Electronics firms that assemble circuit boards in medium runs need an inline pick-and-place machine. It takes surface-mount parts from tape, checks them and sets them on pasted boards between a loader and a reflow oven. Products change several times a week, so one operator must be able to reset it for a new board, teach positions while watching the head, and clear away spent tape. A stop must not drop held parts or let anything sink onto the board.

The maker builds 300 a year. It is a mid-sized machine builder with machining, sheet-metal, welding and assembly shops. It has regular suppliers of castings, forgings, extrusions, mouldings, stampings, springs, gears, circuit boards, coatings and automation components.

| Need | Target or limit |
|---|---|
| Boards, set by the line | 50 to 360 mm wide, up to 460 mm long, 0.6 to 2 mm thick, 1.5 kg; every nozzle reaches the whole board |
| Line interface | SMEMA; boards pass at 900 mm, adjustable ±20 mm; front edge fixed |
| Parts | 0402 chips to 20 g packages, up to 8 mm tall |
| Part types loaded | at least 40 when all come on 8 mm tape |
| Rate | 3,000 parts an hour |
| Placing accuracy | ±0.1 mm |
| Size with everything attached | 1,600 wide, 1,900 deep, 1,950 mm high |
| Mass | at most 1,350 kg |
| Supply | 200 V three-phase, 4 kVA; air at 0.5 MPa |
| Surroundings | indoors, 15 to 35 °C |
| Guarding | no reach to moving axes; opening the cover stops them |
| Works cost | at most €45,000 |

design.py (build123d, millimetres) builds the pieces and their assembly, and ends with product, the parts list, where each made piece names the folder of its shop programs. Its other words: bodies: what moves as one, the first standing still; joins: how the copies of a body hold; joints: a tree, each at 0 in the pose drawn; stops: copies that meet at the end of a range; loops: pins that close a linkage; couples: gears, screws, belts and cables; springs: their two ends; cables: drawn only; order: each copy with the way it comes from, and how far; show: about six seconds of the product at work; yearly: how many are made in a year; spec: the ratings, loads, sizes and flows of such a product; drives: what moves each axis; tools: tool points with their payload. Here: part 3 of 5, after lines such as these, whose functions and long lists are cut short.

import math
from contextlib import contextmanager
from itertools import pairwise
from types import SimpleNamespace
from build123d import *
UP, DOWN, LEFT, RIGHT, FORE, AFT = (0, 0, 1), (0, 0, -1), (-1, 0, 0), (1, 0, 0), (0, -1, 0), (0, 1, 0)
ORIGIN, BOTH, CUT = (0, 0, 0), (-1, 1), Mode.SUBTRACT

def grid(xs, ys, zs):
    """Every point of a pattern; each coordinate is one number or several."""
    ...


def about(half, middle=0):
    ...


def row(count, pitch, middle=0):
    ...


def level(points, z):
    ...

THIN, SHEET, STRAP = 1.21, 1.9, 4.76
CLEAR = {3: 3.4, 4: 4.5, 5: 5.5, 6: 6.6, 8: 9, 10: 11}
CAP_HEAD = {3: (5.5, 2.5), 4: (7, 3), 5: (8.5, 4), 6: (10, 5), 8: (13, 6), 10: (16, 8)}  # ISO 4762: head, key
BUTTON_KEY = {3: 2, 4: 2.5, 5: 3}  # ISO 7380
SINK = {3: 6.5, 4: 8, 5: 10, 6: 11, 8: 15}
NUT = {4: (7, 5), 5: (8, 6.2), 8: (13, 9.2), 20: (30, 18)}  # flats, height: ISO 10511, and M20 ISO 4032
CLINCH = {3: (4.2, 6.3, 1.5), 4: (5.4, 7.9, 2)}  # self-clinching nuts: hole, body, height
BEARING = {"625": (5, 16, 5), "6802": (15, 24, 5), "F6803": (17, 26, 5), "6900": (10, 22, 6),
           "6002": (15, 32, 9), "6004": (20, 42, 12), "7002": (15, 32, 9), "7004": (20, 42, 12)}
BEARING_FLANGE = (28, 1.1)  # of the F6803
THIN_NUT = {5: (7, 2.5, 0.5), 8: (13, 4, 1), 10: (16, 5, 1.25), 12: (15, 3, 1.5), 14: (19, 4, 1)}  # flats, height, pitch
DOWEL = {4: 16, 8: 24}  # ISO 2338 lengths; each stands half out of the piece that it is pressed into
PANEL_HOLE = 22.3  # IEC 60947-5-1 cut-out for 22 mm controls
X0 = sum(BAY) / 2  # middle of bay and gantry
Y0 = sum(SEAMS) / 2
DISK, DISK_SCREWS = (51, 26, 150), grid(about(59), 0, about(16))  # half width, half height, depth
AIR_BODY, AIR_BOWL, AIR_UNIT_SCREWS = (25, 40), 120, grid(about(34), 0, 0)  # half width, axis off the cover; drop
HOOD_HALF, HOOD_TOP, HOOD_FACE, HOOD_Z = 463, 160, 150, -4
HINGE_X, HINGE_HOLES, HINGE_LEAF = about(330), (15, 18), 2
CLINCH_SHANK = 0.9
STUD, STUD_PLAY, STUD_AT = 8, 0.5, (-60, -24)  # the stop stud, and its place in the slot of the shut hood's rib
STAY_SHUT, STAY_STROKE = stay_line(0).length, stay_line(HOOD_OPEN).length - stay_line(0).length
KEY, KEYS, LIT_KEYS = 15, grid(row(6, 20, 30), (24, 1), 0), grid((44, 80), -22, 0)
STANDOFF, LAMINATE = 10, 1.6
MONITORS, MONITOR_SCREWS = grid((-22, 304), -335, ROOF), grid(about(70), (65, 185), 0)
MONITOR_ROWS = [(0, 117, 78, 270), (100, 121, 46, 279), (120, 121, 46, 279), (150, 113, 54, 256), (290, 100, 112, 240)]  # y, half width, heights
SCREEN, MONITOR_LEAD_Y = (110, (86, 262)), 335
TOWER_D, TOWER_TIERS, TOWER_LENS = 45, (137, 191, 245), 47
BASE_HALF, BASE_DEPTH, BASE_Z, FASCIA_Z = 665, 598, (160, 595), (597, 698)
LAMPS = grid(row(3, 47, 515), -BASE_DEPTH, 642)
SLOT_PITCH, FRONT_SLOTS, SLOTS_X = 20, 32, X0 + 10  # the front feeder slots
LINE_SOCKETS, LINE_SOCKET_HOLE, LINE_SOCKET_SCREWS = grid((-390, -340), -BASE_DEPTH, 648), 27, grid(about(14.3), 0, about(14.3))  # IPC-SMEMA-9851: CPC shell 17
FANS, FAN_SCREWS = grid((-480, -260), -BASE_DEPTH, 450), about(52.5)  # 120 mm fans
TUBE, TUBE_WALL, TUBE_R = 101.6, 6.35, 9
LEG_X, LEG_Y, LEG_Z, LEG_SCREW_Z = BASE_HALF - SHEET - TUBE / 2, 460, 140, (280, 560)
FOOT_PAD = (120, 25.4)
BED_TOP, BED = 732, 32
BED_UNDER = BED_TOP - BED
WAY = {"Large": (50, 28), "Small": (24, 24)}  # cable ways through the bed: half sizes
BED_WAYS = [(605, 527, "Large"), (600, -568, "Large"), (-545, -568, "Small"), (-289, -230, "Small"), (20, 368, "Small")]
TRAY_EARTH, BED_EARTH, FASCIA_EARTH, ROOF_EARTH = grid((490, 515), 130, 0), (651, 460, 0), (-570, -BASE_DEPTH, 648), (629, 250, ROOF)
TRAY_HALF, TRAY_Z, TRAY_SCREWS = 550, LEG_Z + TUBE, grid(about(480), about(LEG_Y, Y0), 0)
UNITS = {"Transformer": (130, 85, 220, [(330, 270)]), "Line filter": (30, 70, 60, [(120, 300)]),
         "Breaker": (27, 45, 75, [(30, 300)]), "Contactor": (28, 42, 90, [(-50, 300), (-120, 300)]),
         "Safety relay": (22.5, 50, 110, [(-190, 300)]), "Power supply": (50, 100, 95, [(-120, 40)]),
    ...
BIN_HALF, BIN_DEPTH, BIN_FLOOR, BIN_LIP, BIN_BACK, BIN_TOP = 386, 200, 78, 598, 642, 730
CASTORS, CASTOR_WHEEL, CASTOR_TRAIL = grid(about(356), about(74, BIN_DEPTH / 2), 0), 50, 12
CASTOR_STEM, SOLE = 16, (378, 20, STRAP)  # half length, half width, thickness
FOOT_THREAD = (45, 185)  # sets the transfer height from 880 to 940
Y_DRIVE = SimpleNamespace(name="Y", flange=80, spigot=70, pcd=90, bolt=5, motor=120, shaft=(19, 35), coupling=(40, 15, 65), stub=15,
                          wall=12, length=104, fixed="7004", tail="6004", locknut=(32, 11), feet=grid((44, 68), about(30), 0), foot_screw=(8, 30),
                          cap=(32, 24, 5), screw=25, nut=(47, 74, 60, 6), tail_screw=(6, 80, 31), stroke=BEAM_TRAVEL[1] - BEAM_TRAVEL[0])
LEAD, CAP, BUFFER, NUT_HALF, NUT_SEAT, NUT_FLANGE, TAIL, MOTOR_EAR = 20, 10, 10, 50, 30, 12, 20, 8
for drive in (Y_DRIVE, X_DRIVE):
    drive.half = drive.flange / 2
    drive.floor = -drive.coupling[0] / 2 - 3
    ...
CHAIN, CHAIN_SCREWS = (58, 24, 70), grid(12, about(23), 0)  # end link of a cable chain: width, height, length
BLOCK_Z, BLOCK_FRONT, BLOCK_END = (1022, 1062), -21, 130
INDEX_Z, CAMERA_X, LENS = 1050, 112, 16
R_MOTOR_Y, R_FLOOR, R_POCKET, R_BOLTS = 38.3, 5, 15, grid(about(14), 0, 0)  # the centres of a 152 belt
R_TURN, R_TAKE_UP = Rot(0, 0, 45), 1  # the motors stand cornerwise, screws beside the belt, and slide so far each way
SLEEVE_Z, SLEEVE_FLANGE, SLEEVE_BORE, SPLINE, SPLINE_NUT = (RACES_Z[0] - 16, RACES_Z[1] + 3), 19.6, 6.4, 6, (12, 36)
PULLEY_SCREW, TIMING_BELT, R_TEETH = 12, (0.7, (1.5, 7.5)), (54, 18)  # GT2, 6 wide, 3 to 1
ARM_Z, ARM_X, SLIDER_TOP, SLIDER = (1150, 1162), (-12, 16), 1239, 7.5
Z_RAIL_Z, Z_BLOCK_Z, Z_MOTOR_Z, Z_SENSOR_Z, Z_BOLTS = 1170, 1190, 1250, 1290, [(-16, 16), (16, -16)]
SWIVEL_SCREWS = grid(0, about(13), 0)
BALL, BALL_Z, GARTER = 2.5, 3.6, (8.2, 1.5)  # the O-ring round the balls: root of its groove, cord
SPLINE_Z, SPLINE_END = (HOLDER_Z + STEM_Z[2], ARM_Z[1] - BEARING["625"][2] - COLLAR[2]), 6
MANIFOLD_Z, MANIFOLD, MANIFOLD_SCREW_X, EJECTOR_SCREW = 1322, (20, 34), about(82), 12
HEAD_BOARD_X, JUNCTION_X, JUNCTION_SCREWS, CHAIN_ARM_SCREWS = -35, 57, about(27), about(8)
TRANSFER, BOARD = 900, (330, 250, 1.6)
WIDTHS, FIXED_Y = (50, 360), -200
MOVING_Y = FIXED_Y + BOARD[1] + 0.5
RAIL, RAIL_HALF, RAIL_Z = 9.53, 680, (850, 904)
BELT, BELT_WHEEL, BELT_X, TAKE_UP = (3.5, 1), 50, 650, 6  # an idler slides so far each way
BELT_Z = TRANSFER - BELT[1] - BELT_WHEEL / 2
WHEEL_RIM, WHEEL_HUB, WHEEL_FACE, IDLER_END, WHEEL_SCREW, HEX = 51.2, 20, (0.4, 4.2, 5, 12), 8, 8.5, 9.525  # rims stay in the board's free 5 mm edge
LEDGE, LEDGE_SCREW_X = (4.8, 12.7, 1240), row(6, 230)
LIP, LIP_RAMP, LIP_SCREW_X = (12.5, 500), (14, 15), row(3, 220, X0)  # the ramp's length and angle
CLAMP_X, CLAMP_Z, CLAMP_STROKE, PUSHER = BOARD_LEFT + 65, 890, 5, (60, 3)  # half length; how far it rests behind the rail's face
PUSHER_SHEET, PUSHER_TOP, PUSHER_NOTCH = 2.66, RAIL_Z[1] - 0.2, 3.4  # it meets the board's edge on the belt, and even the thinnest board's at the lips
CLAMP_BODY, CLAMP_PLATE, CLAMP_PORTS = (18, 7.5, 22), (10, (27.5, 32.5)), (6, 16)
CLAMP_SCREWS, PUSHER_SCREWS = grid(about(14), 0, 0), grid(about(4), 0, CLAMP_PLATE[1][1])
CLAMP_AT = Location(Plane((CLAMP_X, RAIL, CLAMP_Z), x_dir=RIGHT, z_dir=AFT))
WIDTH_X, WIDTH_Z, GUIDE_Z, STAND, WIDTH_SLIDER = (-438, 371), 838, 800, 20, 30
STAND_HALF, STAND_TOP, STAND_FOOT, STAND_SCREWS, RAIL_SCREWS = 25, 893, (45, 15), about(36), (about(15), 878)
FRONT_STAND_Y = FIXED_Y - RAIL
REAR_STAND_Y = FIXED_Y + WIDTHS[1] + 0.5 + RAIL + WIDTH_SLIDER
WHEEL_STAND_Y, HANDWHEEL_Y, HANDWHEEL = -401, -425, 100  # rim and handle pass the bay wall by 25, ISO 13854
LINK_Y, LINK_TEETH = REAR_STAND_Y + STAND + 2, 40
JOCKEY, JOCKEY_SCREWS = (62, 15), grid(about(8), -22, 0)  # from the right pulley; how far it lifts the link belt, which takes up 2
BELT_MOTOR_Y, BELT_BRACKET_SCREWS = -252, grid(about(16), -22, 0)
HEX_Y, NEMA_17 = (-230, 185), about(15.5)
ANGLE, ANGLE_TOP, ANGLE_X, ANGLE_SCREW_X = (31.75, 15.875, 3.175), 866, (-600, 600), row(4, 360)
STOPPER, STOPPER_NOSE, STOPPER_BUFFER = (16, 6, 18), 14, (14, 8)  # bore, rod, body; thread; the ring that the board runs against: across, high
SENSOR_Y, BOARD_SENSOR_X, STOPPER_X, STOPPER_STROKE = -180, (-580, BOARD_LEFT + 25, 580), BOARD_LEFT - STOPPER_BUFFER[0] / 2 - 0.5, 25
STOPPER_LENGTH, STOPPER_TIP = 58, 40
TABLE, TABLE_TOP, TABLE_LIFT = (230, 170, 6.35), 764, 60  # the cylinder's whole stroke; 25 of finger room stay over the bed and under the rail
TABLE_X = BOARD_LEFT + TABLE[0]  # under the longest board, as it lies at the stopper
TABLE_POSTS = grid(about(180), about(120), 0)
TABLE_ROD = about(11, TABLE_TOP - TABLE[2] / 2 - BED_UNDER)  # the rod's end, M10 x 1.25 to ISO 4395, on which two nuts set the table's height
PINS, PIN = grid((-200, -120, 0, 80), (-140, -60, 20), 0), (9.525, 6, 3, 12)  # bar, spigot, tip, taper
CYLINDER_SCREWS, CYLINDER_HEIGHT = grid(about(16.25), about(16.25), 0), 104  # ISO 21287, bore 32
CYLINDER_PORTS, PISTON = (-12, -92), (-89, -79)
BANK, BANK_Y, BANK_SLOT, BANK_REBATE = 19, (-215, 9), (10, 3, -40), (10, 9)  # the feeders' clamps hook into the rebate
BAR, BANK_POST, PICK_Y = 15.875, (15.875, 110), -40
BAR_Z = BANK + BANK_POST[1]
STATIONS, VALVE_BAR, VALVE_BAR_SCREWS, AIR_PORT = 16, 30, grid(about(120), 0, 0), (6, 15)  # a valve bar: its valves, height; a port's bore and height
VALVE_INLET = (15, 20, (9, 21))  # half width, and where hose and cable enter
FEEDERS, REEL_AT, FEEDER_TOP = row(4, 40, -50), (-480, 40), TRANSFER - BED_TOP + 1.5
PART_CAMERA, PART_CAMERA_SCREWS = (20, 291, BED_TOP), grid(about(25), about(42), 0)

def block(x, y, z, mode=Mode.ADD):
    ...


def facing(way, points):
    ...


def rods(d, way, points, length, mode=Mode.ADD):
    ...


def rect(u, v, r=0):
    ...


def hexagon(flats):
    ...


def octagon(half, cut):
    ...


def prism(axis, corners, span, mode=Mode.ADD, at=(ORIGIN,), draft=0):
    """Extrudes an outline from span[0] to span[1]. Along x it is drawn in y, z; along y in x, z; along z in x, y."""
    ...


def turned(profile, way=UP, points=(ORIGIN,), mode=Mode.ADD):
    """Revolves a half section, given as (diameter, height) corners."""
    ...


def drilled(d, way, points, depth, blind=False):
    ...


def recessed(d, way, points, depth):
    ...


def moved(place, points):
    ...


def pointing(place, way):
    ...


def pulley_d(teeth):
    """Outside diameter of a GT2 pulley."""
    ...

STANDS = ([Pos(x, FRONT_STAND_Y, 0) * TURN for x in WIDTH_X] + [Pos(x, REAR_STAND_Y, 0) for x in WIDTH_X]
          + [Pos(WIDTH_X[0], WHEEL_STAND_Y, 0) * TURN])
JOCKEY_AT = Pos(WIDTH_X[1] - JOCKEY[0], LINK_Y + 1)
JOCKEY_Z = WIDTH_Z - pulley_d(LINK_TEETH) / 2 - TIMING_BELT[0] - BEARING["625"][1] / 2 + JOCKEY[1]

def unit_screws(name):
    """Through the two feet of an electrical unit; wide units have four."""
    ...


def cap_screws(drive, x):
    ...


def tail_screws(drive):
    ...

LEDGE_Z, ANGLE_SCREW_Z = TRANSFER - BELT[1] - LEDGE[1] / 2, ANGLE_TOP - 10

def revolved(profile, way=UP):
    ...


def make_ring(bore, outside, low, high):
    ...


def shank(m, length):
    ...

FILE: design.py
def make_button_screw(m, length):
    with BuildPart() as screw:
        turned(shank(m, length) + [(1.9 * m, 0), (1.9 * m, 0.08 * m), (1.72 * m, 0.22 * m), (0.8 * m, 0.55 * m), (0, 0.55 * m)])
        prism("z", hexagon(BUTTON_KEY[m]), (0.2 * m, m), CUT)
    return screw.part


def make_set_screw(m, length):
    with BuildPart() as screw:
        turned(shank(m, length) + [(0, 0)])
        prism("z", hexagon(m / 2), (-0.52 * m, 0), CUT)
    return screw.part


def make_tapping_screw():
    with BuildPart() as screw:
        turned(shank(2.9, 9.5) + [(5.6, 0), (5.6, 1.4), (4, 2.3), (0, 2.3)])
        prism("z", rect(about(1.5), about(0.35)), (0.8, 2.3), CUT, at=[Location(), Rot(0, 0, 90)])
    return screw.part


def make_shoulder_screw(length):
    with BuildPart() as screw:
        turned(shank(4, 3) + [(5, 0), (5, length), (9, length), (9, length + 4), (0, length + 4)])
        prism("z", hexagon(2.5), (length + 2, length + 4), CUT)
    return screw.part


def make_nut(m, flats, height):
    with BuildPart() as nut:
        prism("z", hexagon(flats), (0, height))
        rods(m, UP, [ORIGIN], height, CUT)
    return nut.part


def make_spacer():
    with BuildPart() as spacer:
        prism("z", hexagon(5), (0, STANDOFF))
        rods(3, DOWN, [ORIGIN], 6)
        rods(3, DOWN, [(0, 0, STANDOFF)], 6, CUT)
    return spacer.part


def make_inner_ring(size):
    bore, outside, width = BEARING[size]
    return make_ring(bore, bore + 0.32 * (outside - bore), 0, width)


def make_outer_ring(size):
    bore, outside, width = BEARING[size]
    inside, (flange, thick) = bore + 0.32 * (outside - bore) + 0.4, BEARING_FLANGE
    foot = [(flange, 0), (flange, thick), (outside, thick)] if size[0] == "F" else [(outside, 0)]
    return revolved([(inside, 0), *foot, (outside, width), (inside, width)])


def make_o_ring(bore, cord):
    with BuildPart() as ring:
        Torus((bore + cord) / 2, cord / 2)
    return ring.part


def make_clinch_nut(m):
    hole_d, body, height = CLINCH[m]
    return revolved([(m, -CLINCH_SHANK), (hole_d, -CLINCH_SHANK), (hole_d, 0), (body, 0), (body, height), (m, height)])


def make_way_liner(size):
    """Covers the cut edge of a cable way; z = 0 is the top of the bed."""
    u, v = WAY[size]
    with BuildPart() as liner:
        for grow, span, mode in ((0, (-BED, 0), Mode.ADD), (2, (0, 1.5), Mode.ADD), (-1.5, (-BED, 1.5), CUT)):
            prism("z", rect(about(u + grow), about(v + grow), 8 + grow), span, mode)
    return liner.part


def make_pendant_gland():
    with BuildPart() as gland:
        turned([(0, -8), (12, -8), (12, 5.5), (16.7, 5.5), (16.7, 16), (12, 22), (0, 22)])
        prism("z", hexagon(15), (0, 3.5))
        rods(7, UP, [(0, 0, -8)], 30, CUT)
    return gland.part


def make_dowel(d, length):
    return revolved([(0, 0), (0.8 * d, 0), (d, 0.1 * d), (d, length - 0.1 * d), (0.8 * d, length), (0, length)])


def make_ball():
    with BuildPart() as ball:
        Sphere(BALL / 2)
    return ball.part


def make_circlip():
    with BuildPart() as clip:
        turned(rect((14.3, 17.6), (0, 1)))
        block(about(1), (0, 10), (0, 1), CUT)
    return clip.part


def make_grommet(hole, bore):
    """In a hole through sheet that lies under z = 0."""
    lip, under = hole + 3, -SHEET
    return revolved([(bore, 1.5), (lip - 1, 1.5), (lip, 0), (hole, 0), (hole, under), (lip, under), (lip - 1, under - 1.5), (bore, under - 1.5)])


def make_stop_stud():
    with BuildPart() as stud:
        turned([(0, -5), (3, -5), (3, 0), (STUD, 0), (STUD, 9), (0, 9)])
        prism("z", hexagon(2.5), (6, 9), CUT)
    return stud.part


def make_barrel_sensor(d, length):
    """Origin on its sensing face."""
    return revolved([(0, 0), (d - 1, 0), (d, -0.5), (d, -length), (0, -length)])


# ================================================================ Bought units of the axes
def make_guide_rail(guide):
    width, height = guide.rail
    with BuildPart() as rail:
        block(about(guide.length / 2), about(width / 2), (0, height))
        prism("x", rect(about(width / 10), (0.5 * height, 0.8 * height)), about(guide.length / 2), CUT, at=grid(0, about(width / 2), 0))
        drilled(guide.bore, DOWN, grid(guide.holes, 0, height), height)
        recessed(SINK[guide.screw], DOWN, grid(guide.holes, 0, height), guide.sink)
    return rail.part


def block_taps(guide):
    return grid(about(guide.taps[1] / 2), about(guide.taps[0] / 2), guide.block[2])


def make_guide_block(guide):
    (width, length, top), (rail, height), play = guide.block, guide.rail, 0.03
    with BuildPart() as runner:
        block(about(0.36 * length), about(width / 2), (guide.under, top))
        block(about(length / 2), about(width / 2 - 0.5), (guide.under, top - 0.6))  # end caps with wipers
        block(about(length / 2), about(rail / 2 + play), (0, height + play), CUT)
        prism("x", rect(about(rail / 10 - play), (0.5 * height + play, 0.8 * height - play)), about(length / 2), at=grid(0, about(rail / 2), 0))
        rods(guide.tap, DOWN, block_taps(guide), guide.deep, CUT)
    return runner.part


def make_ball_screw(drive):
    journal, tail = BEARING[drive.fixed][0], drive.end + TAIL - BEARING[drive.tail][2] - 1
    start, step = drive.shaft[1] + 7, drive.coupling[2] + 2
    return revolved([(0, start), (drive.stub - 1, start), (drive.stub, start + 0.5), (drive.stub, step), (journal, step), (journal, drive.length), (drive.screw, drive.length),
                     (drive.screw, tail), (journal, tail), (journal, drive.end + TAIL - 0.5), (journal - 1, drive.end + TAIL), (0, drive.end + TAIL)], RIGHT)


def make_ball_nut(drive):
    body, flange, _, screw = drive.nut
    with BuildPart() as nut:
        rods(flange, LEFT, [(-NUT_SEAT, 0, 0)], NUT_FLANGE)
        block(about(NUT_HALF), about(flange), about(body / 2 + 1), Mode.INTERSECT)
        rods(body - 0.04, RIGHT, [(-NUT_HALF, 0, 0)], 2 * NUT_HALF)
        rods(drive.screw + 0.1, RIGHT, [(-NUT_HALF, 0, 0)], 2 * NUT_HALF, CUT)
        rods(CLEAR[screw], LEFT, grid(-NUT_SEAT, *drive.nut_holes), NUT_FLANGE, CUT)
    return nut.part


def make_lock_nut(drive):
    (outside, height), bore = drive.locknut, BEARING[drive.fixed][0]
    with BuildPart() as nut:
        turned([(bore, 0), (bore + 5, 0), (bore + 5, 1), (outside, 1), (outside, height), (bore, height)])
        block(about(outside / 2 - 1), about(outside / 2 - 1), (0, height), Mode.INTERSECT)
    return nut.part


def coupling_body(d, length):
    """Two clamp hubs with a disc pack between them."""
    hub = 0.4 * length
    turned([(0, 0), (d, 0), (d, hub), (d - 4, hub), (d - 4, length - hub), (d, length - hub), (d, length), (0, length)])
    for z in ((0, hub), (length - hub, length)):
        block(about(0.5), (0, d), z, CUT)


def make_coupling(drive):
    d, start, end = drive.coupling
    with BuildPart() as coupling:
        coupling_body(d, end - start)
        rods(drive.stub, UP, [ORIGIN], end - start, CUT)
        rods(drive.shaft[0], UP, [ORIGIN], drive.shaft[1] + 3 - start, CUT)
    return coupling.part


def make_belt_coupling():
    with BuildPart() as coupling:
        coupling_body(20, 28)
        rods(5, UP, [ORIGIN], 28, CUT)
        block((-3, -2), about(2), (0, 15))  # on the flat of the motor's shaft
        prism("z", hexagon(HEX), (15, 28), CUT)
    return coupling.part


def motor_nose(spigot, height, shaft):
    rods(spigot - 0.04, UP, [ORIGIN], height)
    rods(shaft + 0.06, UP, [(0, 0, -20)], 20 + height, CUT)


def make_axis_motor(drive):
    """Shaft along +z from the flange; power and encoder sockets toward +y."""
    bolts = [(y, z, 0) for _, y, z in drive.bolts]
    corner = drive.flange - math.sqrt(2) * (drive.pcd - CAP_HEAD[drive.bolt][0] - 3) / 2
    with BuildPart() as motor:
        prism("z", rect(about(drive.half), about(drive.half), 4), (-MOTOR_EAR, 0))
        prism("z", octagon(drive.half, corner), (30 - drive.motor, -MOTOR_EAR))
        rods(0.75 * drive.flange, UP, [(0, 0, -drive.motor)], 30)
        for z in (-45, 15 - drive.motor):
            block(about(10), (0, drive.half + 12), about(9, z))
        rods(CLEAR[drive.bolt], DOWN, bolts, MOTOR_EAR, CUT)
        motor_nose(drive.spigot, 3, drive.shaft[0])
    return motor.part


def make_z_motor():
    bolts = [(u, v, 0) for u, v in Z_BOLTS]
    with BuildPart() as motor:
        prism("z", rect(about(19), about(19), 1), (-5, 0))
        prism("z", octagon(19, 11), (-50, -5))
        rods(36, DOWN, [(0, 0, -50)], 22)
        block(about(7), (0, 26), (-62, -42))
        rods(CLEAR[3], DOWN, bolts, 5, CUT)
        motor_nose(30, 3, 8)
    return motor.part


def make_r_motor():
    with BuildPart() as motor:
        prism("z", rect(about(12.5), about(12.5), 1.5), (-70, 0))
        block(about(6), (0, 18), (-66, -54))
        rods(3, DOWN, moved(R_TURN, R_BOLTS), 7, CUT)
        motor_nose(20, 2.5, 5)
    return motor.part


def make_belt_motor():
    with BuildPart() as motor:
        prism("z", octagon(21, 4), (-40, 0))
        block(about(8), (0, 27), (-38, -28))
        rods(3, DOWN, grid(NEMA_17, NEMA_17, 0), 6, CUT)
        motor_nose(22, 2, 5)
    return motor.part


def make_motor_shaft(d, length, flat=0):
    with BuildPart() as shaft:
        turned([(0, -20), (d, -20), (d, length - 0.5), (d - 1, length), (0, length)])
        if flat:
            block((-d, flat - d / 2), about(d), (5, length), CUT)
    return shaft.part


def make_timing_pulley(teeth, bore, hub, nose=0, flanges=2):
    """The belt lies from z = 1.5 to 7.5; the set screw enters from -x."""
    d = pulley_d(teeth)
    with BuildPart() as pulley:
        turned([(bore, 1.2), (d, 1.2), (d, 7.8), (d + 3, 7.8), (d + 3, 8.5), (hub, 8.5), (hub, 15), (bore, 15)])
        if flanges == 2:
            turned(rect((bore, d + 3), (0.5, 1.2)))
        prism("z", rect((d / 2 - 0.75, d / 2 + 0.1), about(0.55)), (1.2, 7.8), CUT, at=[Rot(0, 0, 360 * k / teeth) for k in range(teeth)])
        if nose:
            turned(rect((bore, nose), (15, 16)))
        rods(3, LEFT, [(0, 0, PULLEY_SCREW)], hub, CUT)
    return pulley.part


def make_belt(wheels, thickness, heights):
    """A closed belt round wheels (x, y, diameter), taken anticlockwise; one with a negative diameter runs on its back."""
    with BuildPart() as belt:
        for grow, mode in ((thickness, Mode.ADD), (0, CUT)):
            rounds, spans = [(Vector(x, y), d / 2 + grow - thickness * (d < 0)) for x, y, d in wheels], []
            for (a, ra), (b, rb) in pairwise([*rounds, rounds[0]]):
                out = (b - a).normalized().rotate(Axis.Z, -math.degrees(math.acos((ra - rb) / (b - a).length)))
                spans.append((a + out * ra, b + out * rb))
            with BuildSketch(Plane.XY.offset(heights[0])):
                with BuildLine():
                    for (start, end), (onward, _) in pairwise([*spans, spans[0]]):
                        Line(start, end)
                        TangentArc(end, onward, tangent=end - start)
                make_face()
            extrude(amount=heights[1] - heights[0], mode=mode)
    return belt.part


def make_edge_belt():
    return make_belt(grid((0, 2 * BELT_X), 0, BELT_WHEEL), BELT[1], about(BELT[0] / 2, sum(WHEEL_FACE[:2]) / 2))


def make_r_belt():
    return make_belt([(x, 0, pulley_d(teeth)) for x, teeth in zip((0, R_MOTOR_Y), R_TEETH)], *TIMING_BELT)


def make_link_belt():
    centres = WIDTH_X[1] - WIDTH_X[0]
    return make_belt([*grid((0, centres), 0, pulley_d(LINK_TEETH)), (centres - JOCKEY[0], WIDTH_Z - JOCKEY_Z, -BEARING["625"][1])], *TIMING_BELT)


def make_spline_shaft():
    low, high = SPLINE_Z
    top = ARM_Z[1] + SPLINE_END
    with BuildPart() as shaft:
        turned([(2.5, low - SPLINE_END), (5, low - SPLINE_END), (5, low), (SPLINE, low), (SPLINE, high), (5, high), (5, top), (2.5, top)])
        prism("z", rect(about(0.45), about(0.7)), SPLINE_Z, CUT, at=grid(about(SPLINE / 2), 0, 0))
    return shaft.part


def make_spline_nut():
    d, length = SPLINE_NUT
    with BuildPart() as nut:
        turned(rect((SPLINE + 0.06, d - 0.02), (0, length)))
        prism("z", rect(about(0.42), about(0.67)), (0, length), at=grid(about(SPLINE / 2), 0, 0))
        block(about(1.6), (-d, 1 - d / 2), about(4, PULLEY_SCREW), CUT)  # keyway
    return nut.part

def make_swivel_body():
    with BuildPart() as body:
        prism("z", rect(about(9), about(17), 4), (0, 3))
        turned([(0, 3), (14, 3), (14, 18), (8, 20), (8, 28), (0, 28)])
        turned([(0, 0), (9.6, 0), (9.6, 8.2), (5.06, 8.2), (5.06, 16.2), (2.5, 16.2), (2.5, 28), (0, 28)], mode=CUT)
        rods(CLEAR[3], UP, SWIVEL_SCREWS, 3, CUT)
    return body.part


def make_swivel_rotor():
    return revolved([(5, 0), (8.4, 0), (8.4, 8), (5, 8), (5, 16), (2.5, 16), (2.5, 7), (5, 7)])


def make_ejector():
    """Supply and release valves, ejector, filter and vacuum sensor in one slice; y = 0 lies on the manifold."""
    with BuildPart() as ejector:
        prism("x", [(0, 17), (-6, 17), (-6, 7), (-58, 7), (-58, -7), (-6, -7), (-6, -17), (0, -17)], about(7.5))
        rods(10, DOWN, [(0, -40, -7)], 1.5)
        rods(CLEAR[3], FORE, grid(0, 0, about(EJECTOR_SCREW)), 6, CUT)
        rods(3, FORE, [ORIGIN], 42, CUT)
        rods(2.5, DOWN, [(0, -40, 0)], 9, CUT)
    return ejector.part


def make_air_fitting(bore):
    with BuildPart() as fitting:
        rods(10, DOWN, [ORIGIN], 7)
        prism("z", hexagon(13), (0, 5))
        if bore:
            rods(11, UP, [ORIGIN], 15)
            rods(bore, UP, [(0, 0, -7)], 22, CUT)
    return fitting.part


def make_junction_block():
    with BuildPart() as junction:
        block(about(32), (0, 3), about(18))
        block(about(22), (3, 20), about(18))
        prism("y", rect(about(4), about(3)), (20, 22), at=grid(row(4, 10), 0, (-12, -3)))
        prism("y", rect(about(8), about(5)), (20, 22), at=grid(about(10), 0, 8))
        rods(CLEAR[3], AFT, grid(JUNCTION_SCREWS, 0, 0), 3, CUT)
    return junction.part


def make_teaching_camera():
    with BuildPart() as camera:
        prism("z", rect(about(14.5), about(14.5), 2), (BLOCK_Z[1], BLOCK_Z[1] + 55))
        rods(LENS - 0.04, DOWN, [(0, 0, BLOCK_Z[1])], BLOCK_Z[1] - BLOCK_Z[0])
        rods(14, DOWN, [(0, 0, BLOCK_Z[0])], 6)
        rods(11, UP, [(0, 0, BLOCK_Z[1] + 55)], 10)
    return camera.part


def make_ring_light():
    return revolved([(14, 0), (38, 0), (38, -16), (32, -16), (14, -8)])


def make_part_camera():
    with BuildPart() as camera:
        prism("z", rect(about(33), about(49), 4), (0, 6))
        prism("z", rect(about(33), about(33), 4), (6, 158))
        turned([(0, 135), (26, 135), (60, 158), (0, 158)], mode=CUT)
        rods(CLEAR[5], UP, PART_CAMERA_SCREWS, 6, CUT)
    return camera.part


def make_chain_end():
    width, height, length = CHAIN
    with BuildPart() as link:
        block((0, length - 12), about(width / 2), (0, 3))
        prism("y", [(22, 0), (length, 0, 10), (length, height, 10), (22, height, 6)], about(2), at=grid(0, about(width / 2 - 2), 0))
        block((40, 55), about(width / 2), (height - 2, height))
        rods(CLEAR[4], UP, CHAIN_SCREWS, 3, CUT)
    return link.part


# ================================================================ Bought units of the conveyor
def make_width_screw(start):
    """Tr12 x 3 with its ends turned to 10 and flats for the set screws."""
    end = LINK_Y + 16
    with BuildPart() as screw:
        turned([(0, start), (10, start), (10, FRONT_STAND_Y), (12, FRONT_STAND_Y), (12, REAR_STAND_Y), (10, REAR_STAND_Y), (10, end), (0, end)], AFT)
        block((-6, -4.5), (end - 8, end), about(5), CUT)
        if start < HANDWHEEL_Y:
            block(about(5), (start, HANDWHEEL_Y), (4.5, 6), CUT)
    return screw.part


def make_handwheel():
    rim = HANDWHEEL / 2 - 6
    with BuildPart() as wheel:
        rods(26, UP, [ORIGIN], 28)
        turned(rect((HANDWHEEL - 26, HANDWHEEL), (17, 31), 3))
        prism("z", rect((0, rim), about(5)), (21, 27), at=[Rot(0, 0, 30 + 120 * k) for k in range(3)])
        turned([(0, 0), (5, 0), (5, 8), (10, 10), (15, 38), (12, 50), (0, 50)], points=moved(Rot(0, 0, 150), [(rim, 0, 26)]))
        rods(10, UP, [ORIGIN], 28, CUT)
        rods(5, AFT, [(0, 0, 8)], 13, CUT)
    return wheel.part


def make_shaft_collar():
    with BuildPart() as collar:
        turned(rect((12, 28), (0, 11)))
        block(about(0.6), (0, 14), (0, 11), CUT)
    return collar.part


def make_table_post():
    return revolved([(0, -150), (11, -150), (11.98, -149.5), (11.98, 0), (5, 0), (5, -12), (0, -12)])


def make_table_cylinder():
    with BuildPart() as cylinder:
        prism("z", rect(about(23.5), about(23.5), 4), (-CYLINDER_HEIGHT, 0))
        turned([(0, PISTON[0]), (32, PISTON[0]), (32, PISTON[1] + TABLE_LIFT), (12.06, PISTON[1] + TABLE_LIFT), (12.06, 0), (0, 0)], mode=CUT)
        rods(6, DOWN, CYLINDER_SCREWS, 16, CUT)
        rods(10, FORE, grid(0, -22.5, CYLINDER_PORTS), 10)
    return cylinder.part


def make_table_piston():
    (shoulder, top), (low, high) = TABLE_ROD, PISTON
    return revolved([(0, low), (31.94, low), (31.94, high), (12, high), (12, shoulder), (10, shoulder), (10, top), (0, top)])


def make_stopper_cylinder():
    """Hangs under the sensor angle by its nose; z = 0 is the angle's top."""
    (bore, rod, body), shoulder, low = STOPPER, -ANGLE[2], -15 - STOPPER_STROKE
    return revolved([(0, -STOPPER_LENGTH), (body, -STOPPER_LENGTH), (body, shoulder), (STOPPER_NOSE, shoulder), (STOPPER_NOSE, 6),
                     (rod + 0.06, 6), (rod + 0.06, -10), (bore, -10), (bore, low), (0, low)])


def make_stopper_pin():
    bore, rod, _ = STOPPER
    return revolved([(0, -15), (bore - 0.06, -15), (bore - 0.06, -10), (rod, -10), (rod, STOPPER_TIP), (0, STOPPER_TIP)])


def make_clamp_cylinder():
    """Origin on the rail's back; the rod stands out, and pulls the pusher toward the board."""
    half, high, length = CLAMP_BODY
    with BuildPart() as cylinder:
        prism("z", rect(about(half), about(high), 1.5), (0, length))
        turned([(0, 11 - CLAMP_STROKE), (10, 11 - CLAMP_STROKE), (10, 15), (5.06, 15), (5.06, length), (0, length)], mode=CUT)
        rods(3.06, UP, grid(about(7.5), 0, 0), length, CUT)
        rods(CLEAR[3], UP, CLAMP_SCREWS, length, CUT)
    return cylinder.part


def make_clamp_piston():
    half, (near, far) = CLAMP_PLATE
    with BuildPart() as piston:
        turned([(0, 11), (9.94, 11), (9.94, 15), (5, 15), (5, near), (0, near)])
        rods(3, DOWN, grid(about(7.5), 0, near), 20)
        block(about(half), about(CLAMP_BODY[1]), (near, far))
        rods(3, DOWN, PUSHER_SCREWS, 4.7, CUT)
    return piston.part


def make_work_board():
    with BuildPart() as board:
        block(about(BOARD[0] / 2), (0, BOARD[1]), (0, BOARD[2]))
    return board.part


def feeder_body():
    """Tongue, nose pin and toggle clamp, whose hook draws it down on the bank's edge."""
    tail, (deep, high) = BANK_Y[0] - 11, BANK_REBATE
    prism("x", [(-BAR / 2, BANK), (-BAR / 2, FEEDER_TOP), (-150, FEEDER_TOP), (tail, FEEDER_TOP - 20), (tail, high - 6), (BANK_Y[0] + deep - 3, high - 6),
                (BANK_Y[0] + deep - 3, high), (BANK_Y[0] - 1, high), (BANK_Y[0] - 1, BANK)], about(7))
    prism("x", [(tail, 28), (tail - 70, 44, 3), (tail - 70, 52, 3), (tail, 42)], about(4))
    block(about(BANK_SLOT[0] / 2 - 0.1), (BANK_Y[0], -50), (BANK - BANK_SLOT[1] + 0.3, BANK))
    turned([(0, 0), (3.96, 0), (3.96, 9), (2.5, 10), (0, 10)], AFT, [(0, -BAR / 2, BAR_Z + BAR / 2)])


def make_tape_feeder():
    """Its nipple plugs into the valve bar; the spent tape runs back inside it and leaves at the tail."""
    (y, z), (bore, port) = REEL_AT, AIR_PORT
    with BuildPart() as feeder:
        feeder_body()
        prism("x", rect((-190, -85), (45, 115), 15), about(7), CUT)
        turned([(3, 0), (bore - 0.2, 0), (bore - 0.2, 5), (bore - 1.5, 6), (3, 6)], AFT, [(0, -BAR / 2, BANK + port)])
        prism("x", [(-200, 148), (y - 12, z + 18, 10), (y - 12, z - 22, 10), (-200, 108)], (5, 7))
        rods(12.8, LEFT, [(5, y, z)], 13)
    return feeder.part


def make_dummy_feeder():
    """Shuts a slot that has no feeder."""
    with BuildPart() as dummy:
        feeder_body()
        prism("x", rect((-205, -24), (34, 138), 15), about(7), CUT)
    return dummy.part


def make_valve_bar():
    """One valve and one self-sealing port for each slot; origin on the bank under the middle of its bar."""
    stations, half, (bore, port), (inlet, y, _) = row(STATIONS, SLOT_PITCH), 7.5, AIR_PORT, VALVE_INLET
    with BuildPart() as bar:
        block(about(STATIONS * SLOT_PITCH / 2 - 2), about(half), (0, VALVE_BAR))
        prism("z", rect(about(5), about(half)), (VALVE_BAR, VALVE_BAR + 28), at=grid(stations, 0, 0))
        block(about(inlet), (half, y + 6), (2, VALVE_BAR - 2))
        rods(bore, AFT, grid(stations, -half, port), 7, CUT)
        rods(CLEAR[4], UP, VALVE_BAR_SCREWS, VALVE_BAR, CUT)
        rods(SINK[4], DOWN, level(VALVE_BAR_SCREWS, VALVE_BAR), 8, CUT)
    return bar.part


def make_tape_reel():
    """EIA-481 reel, 178 across, for 8 mm tape."""
    return revolved([(13, 0), (178, 0), (178, 1.2), (150, 1.2), (150, 9.8), (178, 9.8), (178, 11), (13, 11)])


# ================================================================ Bought units of the cabinet
def make_levelling_foot():
    with BuildPart() as foot:
        turned([(0, 0), (90, 0), (90, 12), (36, 28), (28, 28), (28, 42), (20, 42), (20, FOOT_THREAD[1]), (0, FOOT_THREAD[1])])
    return foot.part


def make_unit(name):
    w, d, h, _ = UNITS[name]
    with BuildPart() as unit:
        block(about(w), about(d + 15), (0, 3))
        if name == "Transformer":
            block(about(w), about(d / 2), (3, h))
            prism("z", rect(about(40), about(d), 25), (45, h - 45), at=grid(row(3, 86), 0, 0))
        else:
            block(about(w), about(d), (3, h))
        if name == "Card rack":  # processor, motion, vision and input-output cards
            prism("y", rect(about(18), (18, h - 15)), (-d - 3, -d), at=grid(row(7, 40), 0, 0))
        elif "amplifier" in name or name == "Power supply":
            prism("z", rect((w - 14, w), about(3)), (8, h), CUT, at=grid(0, row(12, 13), 0))
        rods(CLEAR[4], UP, unit_screws(name), 3, CUT)
    return unit.part


def make_air_unit():
    """Bracket, body, bowl with its drain, setting knob and gauge; y = 0 lies on the cover."""
    half, axis = AIR_BODY
    with BuildPart() as unit:
        block(about(42), (0, 3), about(15))
        block(about(half), (3, axis + half), about(22))
        turned([(0, -AIR_BOWL), (10, -AIR_BOWL), (10, 12 - AIR_BOWL), (42, 26 - AIR_BOWL), (42, 30), (32, 30), (32, 64), (0, 64)], points=[(0, axis, 0)])
        rods(40, AFT, [(0, axis + half, 0)], 14)
        rods(CLEAR[4], AFT, AIR_UNIT_SCREWS, 3, CUT)
    return unit.part


def make_disk_drive():
    """Its bezel lies on the cover at y = 0."""
    half, high, depth = DISK
    with BuildPart() as unit:
        block(about(half), (-depth, 0), about(high))
        prism("y", rect(about(half + 15), about(high + 4), 3), (0, 3))
        block(about(45), (-7, 3), (6, 11), CUT)
        block((28, 40), (3, 6), (-3, 2))
        rods(CLEAR[4], AFT, DISK_SCREWS, 3, CUT)
    return unit.part


def make_line_socket():
    """Its flange lies on the fascia at y = 0."""
    with BuildPart() as socket:
        prism("y", rect(about(18.25), about(18.25), 3), (-2.4, 0))
        turned([(0, -10), (26.5, -10), (26.5, 0), (23.8, 0), (23.8, 17), (20, 17), (20, 6), (0, 6)], FORE)
        rods(CLEAR[3], FORE, LINE_SOCKET_SCREWS, 2.4, CUT)
    return socket.part


def make_fan():
    with BuildPart() as fan:
        prism("y", rect(about(60), about(60), 5), (0, 25))
        rods(114, AFT, [ORIGIN], 25, CUT)
        rods(44, AFT, [(0, 2, 0)], 23)
        prism("y", [(0, -4), (58, -14), (58, 14), (0, 4)], (10, 12), at=[Rot(0, 72 * k + 9, 0) for k in range(5)])
        rods(CLEAR[4], AFT, grid(FAN_SCREWS, 0, FAN_SCREWS), 25, CUT)
    return fan.part


def make_panel_part(front, depth, bore=0):
    """A 22 mm control: its outline before the panel, and a threaded barrel behind it."""
    return revolved([(bore, -depth), (20, -depth), (20, -12), (22, -12), (22, 0), *front, (bore, front[-1][1])])


def make_stop_button():
    return make_panel_part([(30, 0), (30, 8), (22, 8), (22, 14), (40, 14), (40, 20), (34, 25), (16, 27)], 28)


def make_pilot_lamp():
    return make_panel_part([(29, 0), (29, 4), (24, 4), (24, 10), (18, 13)], 35)


def make_joystick():
    return make_panel_part([(38, 0), (38, 3), (24, 6), (10, 14), (8, 26), (14, 30), (14, 36), (8, 39)], 24)


def make_gland(bore):
    return make_panel_part([(28, 0), (28, 5), (24, 5), (24, 18), (18, 23)], 14, bore)


def make_main_switch():
    with BuildPart() as switch:
        add(make_panel_part([(46, 0), (46, 14)], 50))
        prism("z", rect(about(32), about(32), 4), (0, 5))
        prism("z", rect(about(5), about(22), 3), (14, 32))
    return switch.part


def make_key():
    """A key switch with its cap; z = 0 is the board."""
    with BuildPart() as key:
        block(about(3), about(3), (0, 6))
        prism("z", rect(about(KEY / 2), about(KEY / 2), 1.5), (6, STANDOFF + 3))
    return key.part


def make_key_mat():
    with BuildPart() as mat:
        prism("z", rect(about(43), about(36), 3), (0, 0.8))
        prism("z", rect(about(5.5), about(4.5), 1), (0.8, 2), at=grid(row(6, 13.5), row(5, 13.5), 0))
    return mat.part


def make_lamp_plate():
    with BuildPart() as plate:
        prism("y", rect((LAMPS[0][0] - 24, LAMPS[-1][0] + 24), about(19, LAMPS[0][2]), 2), (-BASE_DEPTH - 1, -BASE_DEPTH))
        rods(PANEL_HOLE, FORE, LAMPS, 1, CUT)
    return plate.part


def make_air_coupling():
    return make_panel_part([(36, 0), (36, 3), (26, 4), (26, 9), (22, 10)], 16, 6)


def make_legend_plate():
    with BuildPart() as plate:
        prism("z", rect((-30, 48), about(23), 2), (0, 1))
        rods(PANEL_HOLE, UP, [ORIGIN], 1, CUT)
    return plate.part


def make_monitor_case():
    """A 9 inch CRT; origin on the roof under the middle of its face."""
    with BuildPart() as case:
        for y, half, low, high in MONITOR_ROWS:
            with BuildSketch(Plane.XZ.offset(-y)):
                with Locations((0, (low + high) / 2)):
                    RectangleRounded(2 * half, high - low, 8)
        loft(ruled=True)
        prism("x", [(26, 76), (42, 40), (262, 54), (262, 120), (60, 120)], about(104))  # chin and chassis
        prism("y", rect(about(SCREEN[0]), SCREEN[1], 6), (0, 22), CUT)
        rods(13, FORE, grid((-80, -45), 38, 57), 12)
        rods(20, FORE, [(82, 40, 55)], 14)
        prism("z", rect(about(70), about(2)), (240, 280), CUT, at=grid(0, row(6, 12, 205), 0))  # vents
        rods(90, UP, [(0, 125, 28)], 25)
    return case.part


def make_monitor_screen():
    half, (low, high) = SCREEN
    with BuildPart() as screen:
        prism("y", rect(about(half), (low, high), 6), (3, 22))
        prism("y", rect(about(half - 6), (low + 6, high - 6), 22), (3, 17), CUT, draft=35)
        with BuildPart():
            with Locations((0, 607, (low + high) / 2)):
                Sphere(600)
            block(about(half - 1), (3, 21), (low + 1, high - 1), Mode.INTERSECT)
    return screen.part


def make_monitor_stand():
    with BuildPart() as stand:
        prism("z", rect(about(86), about(83, 125), 12), (0, 8))
        prism("z", rect(about(62), about(62, 125), 18), (8, 28), draft=25)
        rods(CLEAR[4], UP, MONITOR_SCREWS, 8, CUT)
    return stand.part


def make_signal_tower():
    tiers = [c for z in TOWER_TIERS for c in ((TOWER_D, z), (30, z), (30, z + TOWER_LENS), (TOWER_D, z + TOWER_LENS))]
    top = TOWER_TIERS[-1] + TOWER_LENS
    return make_panel_part([(32, 0), (32, 4), (20, 4), (20, 74), (TOWER_D, 78), *tiers, (TOWER_D, top + 5), (36, top + 12)], 16)


def make_tower_lens():
    return make_ring(30, TOWER_D, 0, TOWER_LENS)


def make_castor_fork():
    axle = CASTOR_WHEEL / 2
    with BuildPart() as fork:
        turned([(0, 58), (36, 58), (36, 70), (46, 72), (46, BIN_FLOOR), (8, BIN_FLOOR), (8, BIN_FLOOR + CASTOR_STEM), (0, BIN_FLOOR + CASTOR_STEM)])
        prism("x", [(-11, 60), (11, 60), (CASTOR_TRAIL + 9, axle - 7, 5), (CASTOR_TRAIL - 8, axle - 7, 5)], about(1), at=grid(about(12), 0, 0))
        rods(8, RIGHT, [(-15, CASTOR_TRAIL, axle)], 30)
    return fork.part


def make_castor_wheel():
    return revolved([(8.1, -10.9), (20, -10.9), (20, -10), (CASTOR_WHEEL, -10, 4), (CASTOR_WHEEL, 10, 4), (20, 10), (20, 10.9), (8.1, 10.9)], RIGHT)


def hinge_leaf(side, knuckles):
    block(about(25), (side * 4.5, side * 26), (HOOD_Z, HOOD_Z + HINGE_LEAF))
    for x in knuckles:
        rods(7.8, RIGHT, [(x[0], 0, 0)], x[1] - x[0])
        block(x, (0, side * 5), (HOOD_Z + 0.3, HOOD_Z + HINGE_LEAF))
    rods(CLEAR[4], UP, grid(about(HINGE_HOLES[0]), side * HINGE_HOLES[1], HOOD_Z), HINGE_LEAF, CUT)


def make_hinge_base():
    with BuildPart() as base:
        hinge_leaf(1, [(-25, -12), (12, 25)])
        rods(4, RIGHT, [(-25, 0, 0)], 50)
    return base.part


def make_hinge_leaf():
    with BuildPart() as leaf:
        hinge_leaf(-1, [about(11.9)])
        rods(4.1, RIGHT, [(-25, 0, 0)], 50, CUT)
    return leaf.part


def make_gas_spring_tube():
    with BuildPart() as tube:
        turned([(0, 3), (7, 3), (7, 8), (12, 9), (12, 128), (4.06, 128), (4.06, 122), (10, 122), (10, 10.5), (0, 10.5)])
        turned(rect((0, 10), (-5.9, 12.9)), RIGHT)
        rods(5.08, RIGHT, [(-7, 0, 0)], 20, CUT)
    return tube.part


def make_gas_spring_rod():
    top = 120 - STAY_STROKE  # 2 of stroke to spare at each end
    with BuildPart() as rod:
        turned([(0, top - 5), (9.96, top - 5), (9.96, top), (4, top), (4, STAY_SHUT), (0, STAY_SHUT)])
        rods(10, RIGHT, [(-5.8, 0, STAY_SHUT)], 12.8)
        rods(5.08, RIGHT, [(-7, 0, STAY_SHUT)], 15, CUT)
    return rod.part


def make_hood_switch():
    with BuildPart() as switch:
        prism("x", rect(about(13), about(18), 2), (-13, 0))
        rods(CLEAR[3], LEFT, grid(0, 0, about(11)), 13, CUT)
        rods(SINK[3], RIGHT, grid(-13, 0, about(11)), 2, CUT)
    return switch.part


def make_hood_magnet():
    with BuildPart() as magnet:
        prism("z", rect(about(6.5), about(13), 2), (-5, 0))
    return magnet.part


# ================================================================ Putting it together
PLACES, BODIES, JOINS, STEPS = {}, {"frame": []}, [], [[]]
WHERE = [(Location(), "frame")]


@contextmanager
def within(place=Location(), body=None):
    """What follows is placed in this frame, on this body."""
    WHERE.append((WHERE[-1][0] * place, body or WHERE[-1][1]))
    yield
    WHERE.pop()


def place(piece, at=(ORIGIN,), body=None):
    frame, own = WHERE[-1]
    names = []
    for spot in [at] if isinstance(at, Location) else at:
        PLACES.setdefault(piece, []).append(frame * (spot if isinstance(spot, Location) else Pos(*spot)))
        names.append(f"{piece}-{len(PLACES[piece])}")
    BODIES.setdefault(body or own, []).extend(names)
    return names


def step(names, come=UP, travel=150):
    """come: the way it comes from, the moves that lead away from its place, or a word for belts."""
    if isinstance(come, str):
        STEPS[-1].append({"put": names, "in_place": come})
    elif isinstance(come, list):
        STEPS[-1].append({"put": names, "path": come})
    else:
        STEPS[-1].append({"put": names, "from": pointing(WHERE[-1][0], come), "travel": travel} if STEPS[-1] else {"put": names})


def join(these, those, how):
    """One to one if the lists are equally long, else each to each."""
    JOINS.extend([a, b, how] for a, b in (zip(these, those) if len(these) == len(those) else ((a, b) for a in these for b in those)))


def fit(piece, at=(ORIGIN,), come=UP, travel=150, body=None, **joins):
    names = place(piece, at, body)
    step(names, come, travel)
    for how, those in joins.items():
        join(names, those, how)
    return names


@contextmanager
def bench(name, come=UP, travel=400):
    """What follows is built aside, and then put on as one."""
    STEPS.append([])
    yield
    steps = STEPS.pop()
    first = not STEPS[-1]
    STEPS[-1].append({"group": name, "steps": steps})
    if first:
        STEPS[-1].append({"put": ["@" + name]})
    else:
        step(["@" + name], come, travel)


def screws(kind, m, length, come, points, body=None, more=0):
    """On gantry, head and conveyor every thread is set with threadlocker, which also seals those that carry vacuum."""
    fit(f"{kind} screw M{m}x{length}", facing(come, points), come, length + more + (12 if kind == "Set" else 5), body)


def bearing(size, at, inner_body, come, travel=40, shaft=None, seat=None):
    inner, outer = place(f"Bearing {size} inner", at, inner_body), place(f"Bearing {size} outer", at)
    step(inner + outer, come, travel)
    for ring, mate in ((inner, shaft), (outer, seat)):
        if mate:
            join(ring, mate, "press")
    return inner


def panel_part(piece, points, come, wall=SHEET):
    back = tuple(-v for v in come)
    names = fit(piece, facing(come, points), come, 70)
    fit("Panel nut", facing(back, moved(Pos(Vector(back) * wall), points)), back, 55)
    return names


def thin_nuts(m, come, points):
    fit(f"Thin nut M{m}", facing(come, points), come, 60)


def dowels(d, come, points, seat):
    fit(f"Dowel {d}", facing(come, moved(Pos(Vector(come) * -DOWEL[d] / 2), points)), come, 30, press=seat)


def fit_with_nuts(piece, nuts, at=(ORIGIN,), come=UP, **joins):
    """A sheet piece whose clinch nuts are pressed in first; each of nuts is thread, way through the sheet, places."""
    with bench(f"{piece.lower()} {len(PLACES.get(piece, ())) + 1} with nuts", come, 150):
        sheet = fit(piece, at, **joins)
        for m, way, points in nuts:
            fit(f"Clinch nut M{m}", facing(way, moved(Pos(Vector(way) * SHEET), points)), way, 20, press=sheet)
    return sheet


def earth_stud(sheet, way, point):
    fit("Earth stud", facing(way, [point]), tuple(-v for v in way), 20, press=sheet)
    fit("Nut M4", facing(way, moved(Pos(Vector(way) * SHEET), [point])), way, 30)


def along(origin, x, z):
    return Location(Plane(origin, x_dir=x, z_dir=z))


def linear_guide(name, guide, length, blocks, body):
    fit(f"{name} guide rail")
    screws("Cap", guide.screw, length, UP, grid(guide.holes, 0, guide.rail[1] - guide.sink))
    for x in blocks:
        fit(f"{name} guide block", [(x, 0, 0)], RIGHT, guide.length / 2 - x + guide.block[1], body)


def screw_drive(drive, nut_x, rotor, moving, carrier, carrier_at):
    """A ball screw with its nut carrier and both housings, built on the bench and lowered onto its seat."""
    axis, width, (m, length, _) = drive.name, BEARING[drive.fixed][2], drive.tail_screw
    with bench(rotor, UP, 150):
        screw = place(f"{axis} ball screw", body=rotor)
        step(screw + place(f"{axis} ball nut", [(nut_x, 0, 0)], moving))
        fit(carrier, carrier_at, RIGHT, drive.end, moving)
        screws("Cap", drive.nut[3], 25, LEFT, grid(nut_x - NUT_SEAT - NUT_FLANGE, *drive.nut_holes), moving)
        with bench(rotor + " fixed end", LEFT, 150):
            fit(f"{axis} drive housing")
            for k in (2, 1):
                bearing(drive.fixed, facing(RIGHT, [(drive.length - k * width, 0, 0)]), rotor, RIGHT)
            cap = fit(f"{axis} bearing cap", [(drive.length, 0, 0)], RIGHT)
            screws("Cap", drive.cap[2], 16, RIGHT, cap_screws(drive, drive.length + CAP))
            fit(f"{axis} buffer", facing(RIGHT, [(drive.length + CAP, 0, 0)]), RIGHT, glue=cap)
        fit(f"{axis} lock nut", facing(LEFT, [(drive.length - 2 * width, 0, 0)]), LEFT, body=rotor)
        coupling = fit(f"{axis} coupling", facing(RIGHT, [(drive.coupling[1], 0, 0)]), LEFT, body=rotor, clamp=screw)
        with bench(rotor + " free end", RIGHT, 80):
            tail = fit(f"{axis} tail housing", [(drive.end, 0, 0)])
            fit(f"{axis} buffer", facing(LEFT, [(drive.end, 0, 0)]), LEFT, glue=tail)
        bearing(drive.tail, facing(LEFT, [(drive.end + TAIL - 1, 0, 0)]), rotor, RIGHT, shaft=screw)
    screws("Cap", *drive.foot_screw, UP, level(drive.feet, drive.floor))
    screws("Cap", m, length, UP, tail_screws(drive))
    return coupling


def axis_motor(drive, rotor, coupling):
    at = along(ORIGIN, AFT if drive is Y_DRIVE else FORE, RIGHT)
    shaft = place(f"{drive.name} motor shaft", at, rotor)
    step(place(f"{drive.name} motor", at) + shaft, LEFT, 60)
    join(coupling, shaft, "clamp")
    screws("Cap", drive.bolt, 16, LEFT, moved(Pos(-MOTOR_EAR, 0), drive.bolts))


def build_frame():
    corners = [Pos(side * LEG_X, Y0 + end * LEG_Y) * Rot(0, 0, 90 - 90 * side) for side in BOTH for end in BOTH]
    low, high = LEG_Z + TUBE / 2, BED_UNDER - TUBE / 2
    across = Rot(0, 0, 90)
    bed = fit("Bed")
    legs = fit("Frame leg", corners, DOWN, weld=bed)
    for z in (high, low):
        for k, end in enumerate(BOTH):
            fit("Long rail", [(0, Y0 + end * LEG_Y, z)], DOWN, 600, weld=legs[k::2] + bed * (z == high))
            fit("Cross rail", Pos(end * LEG_X, Y0, z) * across, DOWN, 600, weld=legs[2 * k:2 * k + 2] + bed * (z == high))
    fit("Foot pad", [c * Pos(0, 0, LEG_Z - FOOT_PAD[1]) for c in corners], DOWN, weld=legs)
    for k, corner in enumerate(corners):
        with within(corner), bench(f"foot {k + 1}", DOWN, 80):
            fit("Levelling foot")
            fit("Nut M20", [(0, 0, LEG_Z - FOOT_PAD[1] - NUT[20][1])])
    with within(Pos(0, 0, TRAY_Z)):
        with bench("electrics", [(0, 0, 15), (0, -1200, 0)]):
            fit("Electrics tray")
            for name, unit in UNITS.items():
                fit(name, level(unit[3], STRAP))
                screws("Button", 4, 8, UP, [p for at in unit[3] for p in moved(Pos(*at[:2], STRAP + 3), unit_screws(name))])
            screws("Button", 4, 8, UP, level(TRAY_EARTH, STRAP))
        screws("Cap", 6, 12, UP, level(TRAY_SCREWS, STRAP))
    screws("Cap", 5, 12, UP, level([BED_EARTH], BED_TOP))
    for x, y, size in BED_WAYS:
        fit(f"{size} way liner", [(x, y, BED_TOP)], glue=bed)


def build_table():
    with within(Pos(TABLE_X, 0, BED_TOP)):
        fit("Linear bush", facing(DOWN, TABLE_POSTS), glue=["Bed-1"])  # retaining compound: a press would pinch the balls
        step(place("Table cylinder", [(0, 0, -BED)]) + place("Table piston", [(0, 0, -BED)], "table"), [(0, 0, -190), (0, -1000, 0)])
        screws("Cap", 6, 45, UP, CYLINDER_SCREWS)
    with within(Pos(TABLE_X, 0, TABLE_TOP), "table"):
        thin_nuts(10, UP, [(0, 0, -TABLE[2] - THIN_NUT[10][1])])
        with bench("table"):
            table = fit("Support table")
            fit("Table post", level(TABLE_POSTS, -TABLE[2]), DOWN)
            screws("Button", 5, 16, UP, TABLE_POSTS)
        thin_nuts(10, UP, [ORIGIN])
        fit("Support pin", PINS, rests=table)


def idler_axle(plate, length):
    """Clamps bearing and shim in their slot, once the belt is drawn tight."""
    screws("Cap", 5, length, UP, [(0, 0, 1 + BEARING["625"][2])])
    fit("Nut M5", facing(DOWN, [(0, 0, -plate)]), DOWN, 20)


def build_rail(name, side, pulley_body):
    """A conveyor rail with its belt; side is the way from the board to the rail."""
    inward = (0, -side, 0)
    rail = fit(f"{name} rail")
    with within(along((BELT_X, 0, BELT_Z), RIGHT, inward)):
        ring = bearing("6802", facing(DOWN, [ORIGIN]), pulley_body, UP)
        join([ring[0].replace("inner", "outer")], rail, "glue")  # retaining compound
        pulley = fit("Belt pulley", body=pulley_body, press=ring)
        fit("Circlip", facing(DOWN, [(0, 0, -BEARING["6802"][2])]), DOWN, 20, pulley_body, snap=pulley)
    idler_body = f"{name.lower()} idler"
    with within(along((-BELT_X, 0, BELT_Z), RIGHT, inward)):
        fit("Shim ring")
        with bench(idler_body, UP, 40):
            idler = fit("Belt idler", body=idler_body)
            outer = place("Bearing 625 outer", [(0, 0, 1)], idler_body)
            step(outer + place("Bearing 625 inner", [(0, 0, 1)]), DOWN, 20)
            join(outer, idler, "press")
        idler_axle(RAIL, 25)
        fit("Edge belt", come="threaded")
    fit("Belt ledge", [(0, -side * LEDGE[0] / 2, LEDGE_Z)], inward)
    screws("Cap", 3, 12, inward, grid(LEDGE_SCREW_X, -side * LEDGE[0], LEDGE_Z))
    fit("Guide lip", Pos(X0, side * RAIL / 2, RAIL_Z[1]) * Rot(0, 0, 90 - 90 * side))
    screws("Button", 3, 6, UP, grid(LIP_SCREW_X, side * RAIL / 2, RAIL_Z[1] + SHEET))


def build_stand(k, come):
    rotor = WIDTH_SCREWS[k % 2]
    with within(STANDS[k]):
        with bench(f"stand {k + 1}", come, 80):
            stand = fit("Conveyor stand")
            ring = bearing("6900", facing(AFT, [(0, 0, WIDTH_Z)]), rotor.lower(), FORE, seat=stand)
        screws("Cap", 6, 25, UP, grid(STAND_SCREWS, STAND / 2, BED_TOP + STAND_FOOT[1]))
    join(ring, [rotor + "-1"], "press")


WIDTH_SCREWS = ("Left width screw", "Right width screw")


def build_conveyor():
    for k in (0, 1):
        build_stand(k, UP)
    with within(Pos(0, FIXED_Y, 0)), bench("fixed rail"):
        build_rail("Fixed", -1, "belt shaft")
        fit("Sensor angle", Pos(0, 0, ANGLE_TOP) * Rot(-90, 0, 0), AFT)
        screws("Cap", 4, 12, AFT, grid(ANGLE_SCREW_X, ANGLE[2], ANGLE_SCREW_Z))
        fit("Board sensor", grid(BOARD_SENSOR_X, SENSOR_Y - FIXED_Y, ANGLE_TOP + 15))
        thin_nuts(5, UP, grid(BOARD_SENSOR_X, SENSOR_Y - FIXED_Y, ANGLE_TOP))
        stopper = [(STOPPER_X, SENSOR_Y - FIXED_Y, ANGLE_TOP)]
        step(place("Stopper cylinder", stopper) + place("Stopper pin", stopper, "stopper"), DOWN)
        thin_nuts(STOPPER_NOSE, UP, stopper)
        fit("Stopper buffer", level(stopper, ANGLE_TOP + STOPPER_TIP), body="stopper", glue=["Stopper pin-1"])
    rail_screws = [x + u for x in WIDTH_X for u in RAIL_SCREWS[0]]
    screws("Cap", 5, 25, FORE, grid(rail_screws, FRONT_STAND_Y - STAND + 3, RAIL_SCREWS[1]))
    with bench("width unit", AFT, 300):
        with within(Pos(0, MOVING_Y, 0), "moving rail"):
            build_rail("Moving", 1, "sliding pulley")
            step(place("Clamp cylinder", CLAMP_AT) + place("Clamp piston", CLAMP_AT, "pusher"), AFT)
            screws("Cap", 3, 30, AFT, moved(CLAMP_AT, level(CLAMP_SCREWS, CLAMP_BODY[2])))
            fit("Edge pusher", [(CLAMP_X, 0, 0)], AFT, body="pusher")
            screws("Button", 3, 6, AFT, moved(CLAMP_AT * Pos(0, 0, PUSHER_SHEET), PUSHER_SCREWS), "pusher")
        for x, name in zip(WIDTH_X, WIDTH_SCREWS):
            with within(Pos(x, MOVING_Y + RAIL, 0), "moving rail"):
                slider = fit("Width slider", come=AFT)
                screws("Cap", 5, 25, AFT, grid(RAIL_SCREWS[0], WIDTH_SLIDER - 13, RAIL_SCREWS[1]))
                fit("Linear bush", facing(AFT, [(0, 0, GUIDE_Z)]), AFT, glue=slider)
                nut = place("Width nut", facing(AFT, [(0, 0, WIDTH_Z)]))
            step(nut + place(name, [(x, 0, WIDTH_Z)], name.lower()), AFT, 600)
            screws("Set", 5, 12, RIGHT, [(x + 23, MOVING_Y + RAIL + WIDTH_SLIDER / 2, WIDTH_Z)], "moving rail")
            guide = fit("Guide shaft", facing(AFT, [(x, FRONT_STAND_Y - STAND, GUIDE_Z)]), AFT, 400)
            fit("Shaft collar", facing(FORE, [(x, FIXED_Y + WIDTHS[0] + 0.5 + RAIL, GUIDE_Z)]), FORE, clamp=guide)
    for k in (2, 3, 4):
        build_stand(k, AFT)
    for stand in STANDS[:4]:
        with within(stand):
            screws("Set", 5, 12, RIGHT, [(18, STAND / 2, GUIDE_Z)])
    with within(along((WIDTH_X[0], HANDWHEEL_Y, WIDTH_Z), RIGHT, FORE), "left width screw"):
        fit("Handwheel")
        screws("Set", 5, 8, AFT, [(0, 12.5, 8)])
    for x, name in zip(WIDTH_X, WIDTH_SCREWS):
        with within(along((x, LINK_Y, WIDTH_Z), RIGHT, AFT), name.lower()):
            fit("Link pulley")
            screws("Set", 3, 4, LEFT, [(-8.5, 0, PULLEY_SCREW)])
    fit("Link belt", along((WIDTH_X[0], LINK_Y, WIDTH_Z), RIGHT, AFT), "threaded")
    with within(JOCKEY_AT):
        fit("Jockey bracket", come=[(0, 0, 2), (0, -30, 0), (0, 0, 200)])
        screws("Cap", 5, 12, UP, level(JOCKEY_SCREWS, BED_TOP + STRAP))
        with within(along((0, 0, JOCKEY_Z), RIGHT, AFT)):
            fit("Shim ring", travel=20)
            bearing("625", [(0, 0, 1)], None, UP, 20)
            idler_axle(STRAP, 20)
    with within(Pos(BELT_X, BELT_MOTOR_Y, 0)):
        with bench("belt drive", FORE, 450):
            fit("Belt motor bracket")
            with within(along((0, 0, BELT_Z), RIGHT, AFT)):
                shaft = place("Belt motor shaft", body="belt shaft")
                step(place("Belt motor") + shaft, DOWN)
                screws("Cap", 3, 8, UP, grid(NEMA_17, NEMA_17, STRAP))
                coupling = fit("Belt coupling", [(0, 0, 7)], body="belt shaft", clamp=shaft)
                fit("Hexagon shaft", [(0, 0, HEX_Y[0] - BELT_MOTOR_Y)], body="belt shaft", clamp=coupling)
        screws("Cap", 5, 12, UP, level(BELT_BRACKET_SCREWS, BED_TOP + STRAP))
    screws("Set", 3, 4, DOWN, [(BELT_X, FIXED_Y + WHEEL_SCREW, BELT_Z - HEX / 2 - 4)], "belt shaft")
